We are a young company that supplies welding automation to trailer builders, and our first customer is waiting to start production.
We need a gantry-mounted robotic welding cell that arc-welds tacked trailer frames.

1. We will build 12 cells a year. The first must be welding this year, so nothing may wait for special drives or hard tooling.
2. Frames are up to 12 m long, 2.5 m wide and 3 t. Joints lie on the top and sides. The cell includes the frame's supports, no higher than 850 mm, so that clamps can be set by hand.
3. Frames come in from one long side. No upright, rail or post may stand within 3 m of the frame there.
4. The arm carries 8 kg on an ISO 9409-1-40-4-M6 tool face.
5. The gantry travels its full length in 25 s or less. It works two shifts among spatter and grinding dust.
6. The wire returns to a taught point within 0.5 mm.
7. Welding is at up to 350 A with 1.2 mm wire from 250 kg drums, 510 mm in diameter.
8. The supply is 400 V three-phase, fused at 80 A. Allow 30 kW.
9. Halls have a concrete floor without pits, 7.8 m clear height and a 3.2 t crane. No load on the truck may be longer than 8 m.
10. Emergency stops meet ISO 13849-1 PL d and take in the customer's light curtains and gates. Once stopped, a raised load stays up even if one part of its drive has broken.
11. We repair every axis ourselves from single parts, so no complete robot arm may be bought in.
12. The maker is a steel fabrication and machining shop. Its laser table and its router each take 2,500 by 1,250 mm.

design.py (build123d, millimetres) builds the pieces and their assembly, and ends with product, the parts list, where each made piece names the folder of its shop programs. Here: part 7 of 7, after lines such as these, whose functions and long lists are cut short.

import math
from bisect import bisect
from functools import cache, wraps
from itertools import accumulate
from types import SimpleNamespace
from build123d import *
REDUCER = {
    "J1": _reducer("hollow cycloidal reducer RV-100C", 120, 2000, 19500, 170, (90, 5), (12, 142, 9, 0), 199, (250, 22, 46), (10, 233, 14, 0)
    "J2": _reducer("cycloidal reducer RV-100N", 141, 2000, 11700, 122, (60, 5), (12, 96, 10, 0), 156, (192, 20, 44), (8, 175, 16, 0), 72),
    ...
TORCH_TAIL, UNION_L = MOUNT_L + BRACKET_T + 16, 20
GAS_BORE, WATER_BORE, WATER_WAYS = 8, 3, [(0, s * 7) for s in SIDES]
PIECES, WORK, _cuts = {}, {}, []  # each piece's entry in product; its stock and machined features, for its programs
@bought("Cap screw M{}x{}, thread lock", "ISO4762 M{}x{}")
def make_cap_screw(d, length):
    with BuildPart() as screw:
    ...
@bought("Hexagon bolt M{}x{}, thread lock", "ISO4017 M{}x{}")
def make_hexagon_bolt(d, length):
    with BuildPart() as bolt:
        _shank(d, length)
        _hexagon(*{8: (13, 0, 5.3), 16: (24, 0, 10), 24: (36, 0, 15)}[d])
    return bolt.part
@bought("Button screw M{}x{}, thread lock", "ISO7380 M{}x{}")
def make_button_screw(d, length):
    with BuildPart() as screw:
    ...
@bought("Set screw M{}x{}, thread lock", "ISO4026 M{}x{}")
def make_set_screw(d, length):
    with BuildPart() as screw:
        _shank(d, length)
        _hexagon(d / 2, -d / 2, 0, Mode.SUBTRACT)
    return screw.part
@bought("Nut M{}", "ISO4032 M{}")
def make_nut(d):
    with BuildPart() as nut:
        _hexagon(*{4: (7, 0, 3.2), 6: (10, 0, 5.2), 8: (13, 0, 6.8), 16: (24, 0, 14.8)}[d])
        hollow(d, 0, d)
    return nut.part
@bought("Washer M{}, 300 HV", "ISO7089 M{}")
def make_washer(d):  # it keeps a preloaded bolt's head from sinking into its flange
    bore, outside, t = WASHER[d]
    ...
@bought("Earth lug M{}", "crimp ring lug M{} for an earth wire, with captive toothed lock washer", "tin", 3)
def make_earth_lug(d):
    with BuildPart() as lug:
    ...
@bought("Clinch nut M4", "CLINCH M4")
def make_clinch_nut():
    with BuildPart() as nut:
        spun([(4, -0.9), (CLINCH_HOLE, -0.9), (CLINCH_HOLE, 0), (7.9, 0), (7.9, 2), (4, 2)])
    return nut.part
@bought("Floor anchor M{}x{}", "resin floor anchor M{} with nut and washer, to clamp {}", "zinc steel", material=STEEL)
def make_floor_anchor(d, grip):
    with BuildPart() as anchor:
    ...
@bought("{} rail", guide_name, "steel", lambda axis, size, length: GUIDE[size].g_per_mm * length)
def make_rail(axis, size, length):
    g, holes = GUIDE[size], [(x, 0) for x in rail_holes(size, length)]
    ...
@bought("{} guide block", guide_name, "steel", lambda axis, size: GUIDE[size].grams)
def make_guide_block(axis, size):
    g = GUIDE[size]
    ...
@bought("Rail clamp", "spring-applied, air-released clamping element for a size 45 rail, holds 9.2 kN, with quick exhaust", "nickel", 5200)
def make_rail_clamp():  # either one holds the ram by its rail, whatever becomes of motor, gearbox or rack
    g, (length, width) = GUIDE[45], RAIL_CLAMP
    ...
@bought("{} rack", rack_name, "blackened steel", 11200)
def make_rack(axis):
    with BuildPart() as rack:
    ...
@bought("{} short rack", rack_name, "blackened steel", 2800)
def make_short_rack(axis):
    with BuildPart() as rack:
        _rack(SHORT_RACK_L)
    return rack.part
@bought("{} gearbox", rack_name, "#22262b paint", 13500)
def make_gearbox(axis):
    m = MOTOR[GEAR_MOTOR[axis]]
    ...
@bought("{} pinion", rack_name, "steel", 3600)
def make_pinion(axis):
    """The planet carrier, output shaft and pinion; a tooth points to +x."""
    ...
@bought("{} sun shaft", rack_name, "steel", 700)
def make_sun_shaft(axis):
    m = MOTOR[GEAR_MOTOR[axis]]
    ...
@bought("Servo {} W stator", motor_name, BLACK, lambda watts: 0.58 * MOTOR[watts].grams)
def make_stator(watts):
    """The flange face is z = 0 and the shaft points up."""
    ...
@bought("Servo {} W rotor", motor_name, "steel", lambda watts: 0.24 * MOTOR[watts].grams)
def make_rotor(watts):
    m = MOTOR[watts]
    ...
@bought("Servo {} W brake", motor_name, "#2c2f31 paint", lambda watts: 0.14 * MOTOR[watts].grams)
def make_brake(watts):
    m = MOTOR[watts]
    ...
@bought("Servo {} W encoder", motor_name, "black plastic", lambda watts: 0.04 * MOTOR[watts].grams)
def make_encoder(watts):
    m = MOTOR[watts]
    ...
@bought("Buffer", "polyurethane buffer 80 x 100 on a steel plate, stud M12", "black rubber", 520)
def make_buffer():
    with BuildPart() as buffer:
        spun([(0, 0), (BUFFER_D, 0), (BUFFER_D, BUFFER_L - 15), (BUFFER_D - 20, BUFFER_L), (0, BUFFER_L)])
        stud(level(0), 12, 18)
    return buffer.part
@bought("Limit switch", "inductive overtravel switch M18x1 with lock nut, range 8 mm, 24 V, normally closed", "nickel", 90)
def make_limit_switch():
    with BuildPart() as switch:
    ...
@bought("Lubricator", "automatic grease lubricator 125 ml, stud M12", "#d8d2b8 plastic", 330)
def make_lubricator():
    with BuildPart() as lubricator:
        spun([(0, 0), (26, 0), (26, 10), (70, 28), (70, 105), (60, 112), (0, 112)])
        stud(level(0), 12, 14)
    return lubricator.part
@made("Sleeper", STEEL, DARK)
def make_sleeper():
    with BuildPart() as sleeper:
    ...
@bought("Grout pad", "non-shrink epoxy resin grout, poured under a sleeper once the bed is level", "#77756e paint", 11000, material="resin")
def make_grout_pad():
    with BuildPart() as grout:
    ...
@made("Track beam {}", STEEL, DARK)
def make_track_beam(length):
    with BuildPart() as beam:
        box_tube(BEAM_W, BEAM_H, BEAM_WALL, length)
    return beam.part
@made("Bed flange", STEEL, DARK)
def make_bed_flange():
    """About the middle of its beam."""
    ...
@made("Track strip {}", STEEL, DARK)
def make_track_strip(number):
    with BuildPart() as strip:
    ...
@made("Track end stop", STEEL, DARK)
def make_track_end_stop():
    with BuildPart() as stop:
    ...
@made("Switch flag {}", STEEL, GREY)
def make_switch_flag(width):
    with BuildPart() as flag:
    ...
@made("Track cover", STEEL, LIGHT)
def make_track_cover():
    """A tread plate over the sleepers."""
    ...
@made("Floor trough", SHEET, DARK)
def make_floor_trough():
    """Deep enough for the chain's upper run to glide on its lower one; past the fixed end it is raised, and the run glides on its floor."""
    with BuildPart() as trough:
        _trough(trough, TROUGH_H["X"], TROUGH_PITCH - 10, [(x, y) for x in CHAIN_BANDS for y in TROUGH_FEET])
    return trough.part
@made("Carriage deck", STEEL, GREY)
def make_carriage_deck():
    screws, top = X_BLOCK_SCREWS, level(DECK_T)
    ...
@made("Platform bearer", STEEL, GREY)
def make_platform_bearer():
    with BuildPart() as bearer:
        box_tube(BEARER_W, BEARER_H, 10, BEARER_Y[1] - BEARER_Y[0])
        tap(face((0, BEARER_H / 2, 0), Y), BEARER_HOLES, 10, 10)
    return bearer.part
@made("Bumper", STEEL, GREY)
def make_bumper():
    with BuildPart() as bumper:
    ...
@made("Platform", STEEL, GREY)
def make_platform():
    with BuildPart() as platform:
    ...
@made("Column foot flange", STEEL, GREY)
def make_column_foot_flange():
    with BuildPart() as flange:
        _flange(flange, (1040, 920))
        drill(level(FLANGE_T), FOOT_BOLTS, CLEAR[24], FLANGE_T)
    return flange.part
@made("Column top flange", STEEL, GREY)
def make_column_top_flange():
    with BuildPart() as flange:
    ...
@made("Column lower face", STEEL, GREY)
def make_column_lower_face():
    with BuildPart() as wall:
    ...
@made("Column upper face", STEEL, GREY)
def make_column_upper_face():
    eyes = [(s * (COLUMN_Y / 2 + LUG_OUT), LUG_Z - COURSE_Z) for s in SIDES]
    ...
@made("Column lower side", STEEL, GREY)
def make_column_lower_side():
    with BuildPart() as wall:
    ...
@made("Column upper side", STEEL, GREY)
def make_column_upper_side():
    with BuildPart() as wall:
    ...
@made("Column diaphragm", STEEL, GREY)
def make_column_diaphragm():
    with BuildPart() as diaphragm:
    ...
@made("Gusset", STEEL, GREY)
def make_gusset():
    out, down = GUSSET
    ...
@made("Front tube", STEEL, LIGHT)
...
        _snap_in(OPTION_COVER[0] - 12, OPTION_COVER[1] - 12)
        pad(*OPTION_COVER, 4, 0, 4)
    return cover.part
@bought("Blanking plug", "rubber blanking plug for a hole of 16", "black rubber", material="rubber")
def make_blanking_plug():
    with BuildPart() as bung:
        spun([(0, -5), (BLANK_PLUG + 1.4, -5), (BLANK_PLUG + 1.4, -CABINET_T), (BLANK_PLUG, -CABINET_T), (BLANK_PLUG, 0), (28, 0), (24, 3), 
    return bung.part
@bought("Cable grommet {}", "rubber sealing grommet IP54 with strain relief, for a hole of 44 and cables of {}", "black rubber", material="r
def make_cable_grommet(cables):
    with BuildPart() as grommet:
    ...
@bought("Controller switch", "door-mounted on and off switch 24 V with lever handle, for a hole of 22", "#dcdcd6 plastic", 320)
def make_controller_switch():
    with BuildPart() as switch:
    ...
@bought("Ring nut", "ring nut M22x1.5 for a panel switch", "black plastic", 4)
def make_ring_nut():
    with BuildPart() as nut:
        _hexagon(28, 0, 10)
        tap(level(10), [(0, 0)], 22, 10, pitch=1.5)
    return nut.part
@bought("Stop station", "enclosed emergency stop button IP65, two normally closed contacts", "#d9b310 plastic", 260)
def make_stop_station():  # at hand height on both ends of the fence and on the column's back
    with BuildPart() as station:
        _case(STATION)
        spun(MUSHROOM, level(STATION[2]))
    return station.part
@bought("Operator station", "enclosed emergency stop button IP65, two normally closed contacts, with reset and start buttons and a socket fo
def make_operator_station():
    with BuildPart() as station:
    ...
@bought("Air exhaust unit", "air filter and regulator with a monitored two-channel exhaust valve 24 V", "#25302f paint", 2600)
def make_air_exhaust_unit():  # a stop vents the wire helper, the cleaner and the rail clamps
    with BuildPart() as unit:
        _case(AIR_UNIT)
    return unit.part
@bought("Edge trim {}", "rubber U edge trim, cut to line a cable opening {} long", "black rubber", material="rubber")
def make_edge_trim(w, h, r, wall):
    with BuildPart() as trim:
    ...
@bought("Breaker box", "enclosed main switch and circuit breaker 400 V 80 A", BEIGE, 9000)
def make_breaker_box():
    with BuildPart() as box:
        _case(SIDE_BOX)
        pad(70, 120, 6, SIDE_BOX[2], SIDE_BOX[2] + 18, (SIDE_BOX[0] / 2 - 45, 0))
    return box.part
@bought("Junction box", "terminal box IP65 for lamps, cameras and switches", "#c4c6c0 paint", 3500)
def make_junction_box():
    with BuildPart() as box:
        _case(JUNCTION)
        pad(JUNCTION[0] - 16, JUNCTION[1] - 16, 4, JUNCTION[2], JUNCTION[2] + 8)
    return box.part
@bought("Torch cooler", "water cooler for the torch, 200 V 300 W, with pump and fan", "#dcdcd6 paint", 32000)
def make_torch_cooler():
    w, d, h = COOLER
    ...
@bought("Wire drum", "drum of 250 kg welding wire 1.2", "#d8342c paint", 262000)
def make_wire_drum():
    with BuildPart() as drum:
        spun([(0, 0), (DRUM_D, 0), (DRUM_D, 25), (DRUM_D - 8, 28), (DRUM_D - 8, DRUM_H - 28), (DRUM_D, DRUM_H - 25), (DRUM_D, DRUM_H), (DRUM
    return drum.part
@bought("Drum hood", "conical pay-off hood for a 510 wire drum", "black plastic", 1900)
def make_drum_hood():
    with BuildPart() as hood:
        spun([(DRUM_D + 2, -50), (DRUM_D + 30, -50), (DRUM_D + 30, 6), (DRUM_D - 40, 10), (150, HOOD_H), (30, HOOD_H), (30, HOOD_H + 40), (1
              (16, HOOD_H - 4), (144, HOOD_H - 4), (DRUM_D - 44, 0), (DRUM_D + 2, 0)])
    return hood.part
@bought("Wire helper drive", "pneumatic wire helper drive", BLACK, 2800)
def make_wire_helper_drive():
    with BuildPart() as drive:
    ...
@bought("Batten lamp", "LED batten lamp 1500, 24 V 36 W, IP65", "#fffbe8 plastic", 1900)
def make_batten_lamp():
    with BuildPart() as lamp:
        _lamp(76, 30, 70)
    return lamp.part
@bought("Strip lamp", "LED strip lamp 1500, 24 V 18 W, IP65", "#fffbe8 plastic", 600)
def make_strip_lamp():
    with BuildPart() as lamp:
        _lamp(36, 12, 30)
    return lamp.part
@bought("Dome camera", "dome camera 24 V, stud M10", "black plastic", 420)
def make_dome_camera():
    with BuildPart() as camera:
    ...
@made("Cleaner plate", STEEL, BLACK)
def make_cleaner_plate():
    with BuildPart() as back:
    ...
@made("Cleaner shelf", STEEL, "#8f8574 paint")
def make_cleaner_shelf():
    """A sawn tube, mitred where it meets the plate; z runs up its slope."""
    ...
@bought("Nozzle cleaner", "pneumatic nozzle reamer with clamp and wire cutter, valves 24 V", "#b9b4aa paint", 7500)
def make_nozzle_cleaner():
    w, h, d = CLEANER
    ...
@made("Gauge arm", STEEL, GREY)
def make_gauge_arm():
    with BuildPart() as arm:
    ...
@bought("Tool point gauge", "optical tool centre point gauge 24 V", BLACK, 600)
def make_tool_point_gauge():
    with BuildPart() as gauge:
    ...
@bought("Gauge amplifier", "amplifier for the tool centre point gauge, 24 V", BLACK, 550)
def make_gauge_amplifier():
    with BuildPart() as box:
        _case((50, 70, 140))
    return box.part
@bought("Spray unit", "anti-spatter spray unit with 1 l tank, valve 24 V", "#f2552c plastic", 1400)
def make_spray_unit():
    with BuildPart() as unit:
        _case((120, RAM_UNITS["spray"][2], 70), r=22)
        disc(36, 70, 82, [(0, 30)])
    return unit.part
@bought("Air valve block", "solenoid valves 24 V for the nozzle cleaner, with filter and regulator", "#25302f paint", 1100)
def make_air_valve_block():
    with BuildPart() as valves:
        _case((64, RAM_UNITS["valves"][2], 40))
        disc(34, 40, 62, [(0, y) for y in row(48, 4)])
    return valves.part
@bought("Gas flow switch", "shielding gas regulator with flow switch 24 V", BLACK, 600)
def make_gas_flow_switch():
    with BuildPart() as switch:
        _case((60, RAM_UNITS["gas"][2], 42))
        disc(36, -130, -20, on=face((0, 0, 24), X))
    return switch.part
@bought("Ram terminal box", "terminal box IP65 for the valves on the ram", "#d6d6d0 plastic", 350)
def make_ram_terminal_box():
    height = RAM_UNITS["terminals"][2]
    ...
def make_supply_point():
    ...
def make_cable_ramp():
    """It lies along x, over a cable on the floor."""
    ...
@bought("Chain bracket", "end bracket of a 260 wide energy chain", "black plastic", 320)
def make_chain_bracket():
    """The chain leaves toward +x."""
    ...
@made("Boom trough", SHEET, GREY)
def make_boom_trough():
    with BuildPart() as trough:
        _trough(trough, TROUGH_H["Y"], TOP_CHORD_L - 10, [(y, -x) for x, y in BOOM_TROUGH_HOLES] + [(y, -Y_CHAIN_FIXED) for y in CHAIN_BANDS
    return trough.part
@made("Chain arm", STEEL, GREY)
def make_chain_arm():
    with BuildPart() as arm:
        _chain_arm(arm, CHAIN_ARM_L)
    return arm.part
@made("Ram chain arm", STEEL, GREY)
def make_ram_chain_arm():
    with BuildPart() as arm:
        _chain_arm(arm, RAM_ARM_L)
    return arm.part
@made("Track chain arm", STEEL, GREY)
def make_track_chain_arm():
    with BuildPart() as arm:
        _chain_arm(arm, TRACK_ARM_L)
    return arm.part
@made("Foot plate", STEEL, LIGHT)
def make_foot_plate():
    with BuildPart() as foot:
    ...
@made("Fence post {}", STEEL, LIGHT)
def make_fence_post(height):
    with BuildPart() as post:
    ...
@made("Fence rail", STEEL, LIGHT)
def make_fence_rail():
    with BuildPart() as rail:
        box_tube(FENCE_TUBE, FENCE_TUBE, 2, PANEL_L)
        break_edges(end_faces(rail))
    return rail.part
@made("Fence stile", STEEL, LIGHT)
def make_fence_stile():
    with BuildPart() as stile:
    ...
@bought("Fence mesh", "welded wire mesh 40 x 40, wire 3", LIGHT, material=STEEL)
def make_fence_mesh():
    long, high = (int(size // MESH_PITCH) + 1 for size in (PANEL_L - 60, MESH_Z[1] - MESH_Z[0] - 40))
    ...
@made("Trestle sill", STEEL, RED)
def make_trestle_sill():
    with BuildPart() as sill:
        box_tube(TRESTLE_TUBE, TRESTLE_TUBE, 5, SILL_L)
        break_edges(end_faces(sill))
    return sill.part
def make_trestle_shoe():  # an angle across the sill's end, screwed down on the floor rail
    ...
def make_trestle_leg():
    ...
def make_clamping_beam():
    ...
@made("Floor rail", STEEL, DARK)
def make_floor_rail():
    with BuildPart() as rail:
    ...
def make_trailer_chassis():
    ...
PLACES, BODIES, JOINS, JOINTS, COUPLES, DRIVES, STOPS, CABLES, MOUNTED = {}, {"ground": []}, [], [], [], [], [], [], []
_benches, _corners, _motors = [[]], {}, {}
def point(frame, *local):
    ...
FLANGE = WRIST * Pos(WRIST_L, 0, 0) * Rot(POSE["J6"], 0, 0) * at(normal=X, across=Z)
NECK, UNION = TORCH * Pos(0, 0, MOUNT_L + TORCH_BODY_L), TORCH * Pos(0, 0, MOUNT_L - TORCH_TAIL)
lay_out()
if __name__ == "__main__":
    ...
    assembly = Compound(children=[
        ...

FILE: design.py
        *[place * make_trestle_shoe() for place in PLACES["Trestle shoe"]],  # Trestle shoe
        *[place * make_trestle_leg() for place in PLACES["Trestle leg"]],  # Trestle leg
        *[place * make_clamping_beam() for place in PLACES["Clamping beam"]],  # Clamping beam
        PLACES["Trailer chassis"][0] * make_trailer_chassis(),  # Trailer chassis-1
        PLACES["Supply point"][0] * make_supply_point(),  # Supply point-1
        *[place * make_cable_ramp() for place in PLACES["Cable ramp"]],  # Cable ramp
    ])

    product = {
        "name": "Gantry-mounted robotic welding cell",
        "yearly": 12,
        "pieces": PIECES,
        "bodies": BODIES,
        "joins": JOINS,
        "joints": JOINTS,
        "stops": STOPS,
        "couples": COUPLES,
        "drives": DRIVES,
        "tools": [{"on": "Tool flange-1", "at": FLANGE.position, "payload_kg": 8}],
        # 400 V 80 A: supply point, track chain, breaker box, transformer.
        # Earth: from the breaker box to the column, and from the transformer to each cabinet and door; saddle, ram and arm by the earth cores of their motors' cables.
        # 200 V 144 A: transformer, both contactors in series and the breaker bank, by cores of 50 mm2. From there each has its own breaker and lead:
        #   welding inverter 45 A (16 mm2), arm amplifier 30 A (10 mm2), X 18 A and Y 12 A (2.5 mm2), Z 24 A (4 mm2); 129 A in all.
        # 200 V from the transformer's fused auxiliary outlets, 6 A in all: torch cooler; fans; power supply.
        # 24 V 20 A from the power supply: junction box with lamps and cameras (5 A); processor unit and the units on the ram (3 A); safety controller (2 A); brake relay board (6 A).
        # 350 A for the arc: inverter, boom and ram chains, feeder, torch cable, body, neck, tip; back from the work by the track chain.
        # Gas: supply point, all three chains, regulator on the ram, the feeder's valve, torch cable, neck, nozzle.
        # Air: supply point, exhaust unit, wire helper, rail clamps, valve block, spray unit, cleaner.
        # Water runs from the cooler through torch cable and body to the neck's end and back; both hoses and the feeder's lead from the inverter are drawn as one
        # X, Y, Z: axis amplifiers 1 to 3, on the processor's drive bus, each with a 14 mm cable for motor and brake and an 8 mm one for the encoder.
        #   Their DC links are joined (4 mm2), so that carriage, saddle and the lowering ram all brake into the resistor.
        # J1 to J6: arm amplifier, 24 mm harness, base socket; from there two leads each to J1, J2 and J3 and, by the coupling in the elbow, one each to J4, J5 and J6.
        # One battery board keeps the arm's encoders at 3.4 V, the other those of X, Y and Z. The arm is zeroed at its marks, the gantry at the edges of its switch flags.
        # Stops: two operator stations, two on the fence and one on the column (by the junction box) lie in two pulsed channels of the safety controller, as do the site's light curtains and gates.
        #   Each channel drops one contactor, one relay of the brake board and one half of the air exhaust valve: amplifiers, inverter and feeder are dead, all brakes and the rail clamps shut.
        #   It tells the processor, and stays off until contactors and relays read back open and reset is pressed.
        # Processor inputs: six limit switches and two cameras by the junction box; gauge, cleaner and gas switch by the 10 mm cable; collision mount by the feeder.
        "cables": CABLES,
        "order": _benches[0],
        "stands": False,
        "mounted": MOUNTED,
        "spec": {
            "grams": 12_700_000,
            "volts": 400,
            "watts": 30000,  # arc 13 kW, motors 15 kW, the rest 2 kW
            "mates": [["Tool flange-1", "PCD 40"]],
            "flows": [
                {"of": "shielding gas", "bar": 0.1, "in": point(UNION, 0, 0, 5 - UNION_L), "out": point(NECK * NECK_END, 6, 0, 46), "bore": 2},
                {"of": "cooling water", "bar": 3, "in": point(UNION, *WATER_WAYS[0], 2 - UNION_L), "out": point(UNION, *WATER_WAYS[1], 2 - UNION_L), "bore": 2},
            ],
        },
        "tolerances": {
            "Turret": {"general": "ISO 2768-mK", "features": [{"at": [REDUCER["J1"].body / 2 + 0.05, 0, 230], "size": "H7"}]},
            "together": [["Bed flange", "Bed flange"], ["Carriage deck", "Column foot flange"], ["Column top flange", "Knee flange"]],
        },
        "show": [
            {"move": {"Y": -620, "Z": -150, "J1": 37, "J2": 1, "J3": -8, "J4": 49, "J5": -2, "J6": 20}, "seconds": 1.4},
            {"move": {"Y": 300}, "seconds": 2, "steady": True},
            {"move": {"X": 300, "Y": 780, "Z": 130, "J1": -25, "J2": -4, "J3": -30, "J4": 90, "J5": 25, "J6": 60}, "seconds": 1},
            {"move": {"X": 600, "Y": 1100, "Z": -70, "J1": 0, "J2": 11, "J3": -10, "J4": 73, "J5": -55, "J6": 38}, "seconds": 0.7},
            {"move": {"X": 1200}, "seconds": 1.2, "steady": True},
        ],
    }
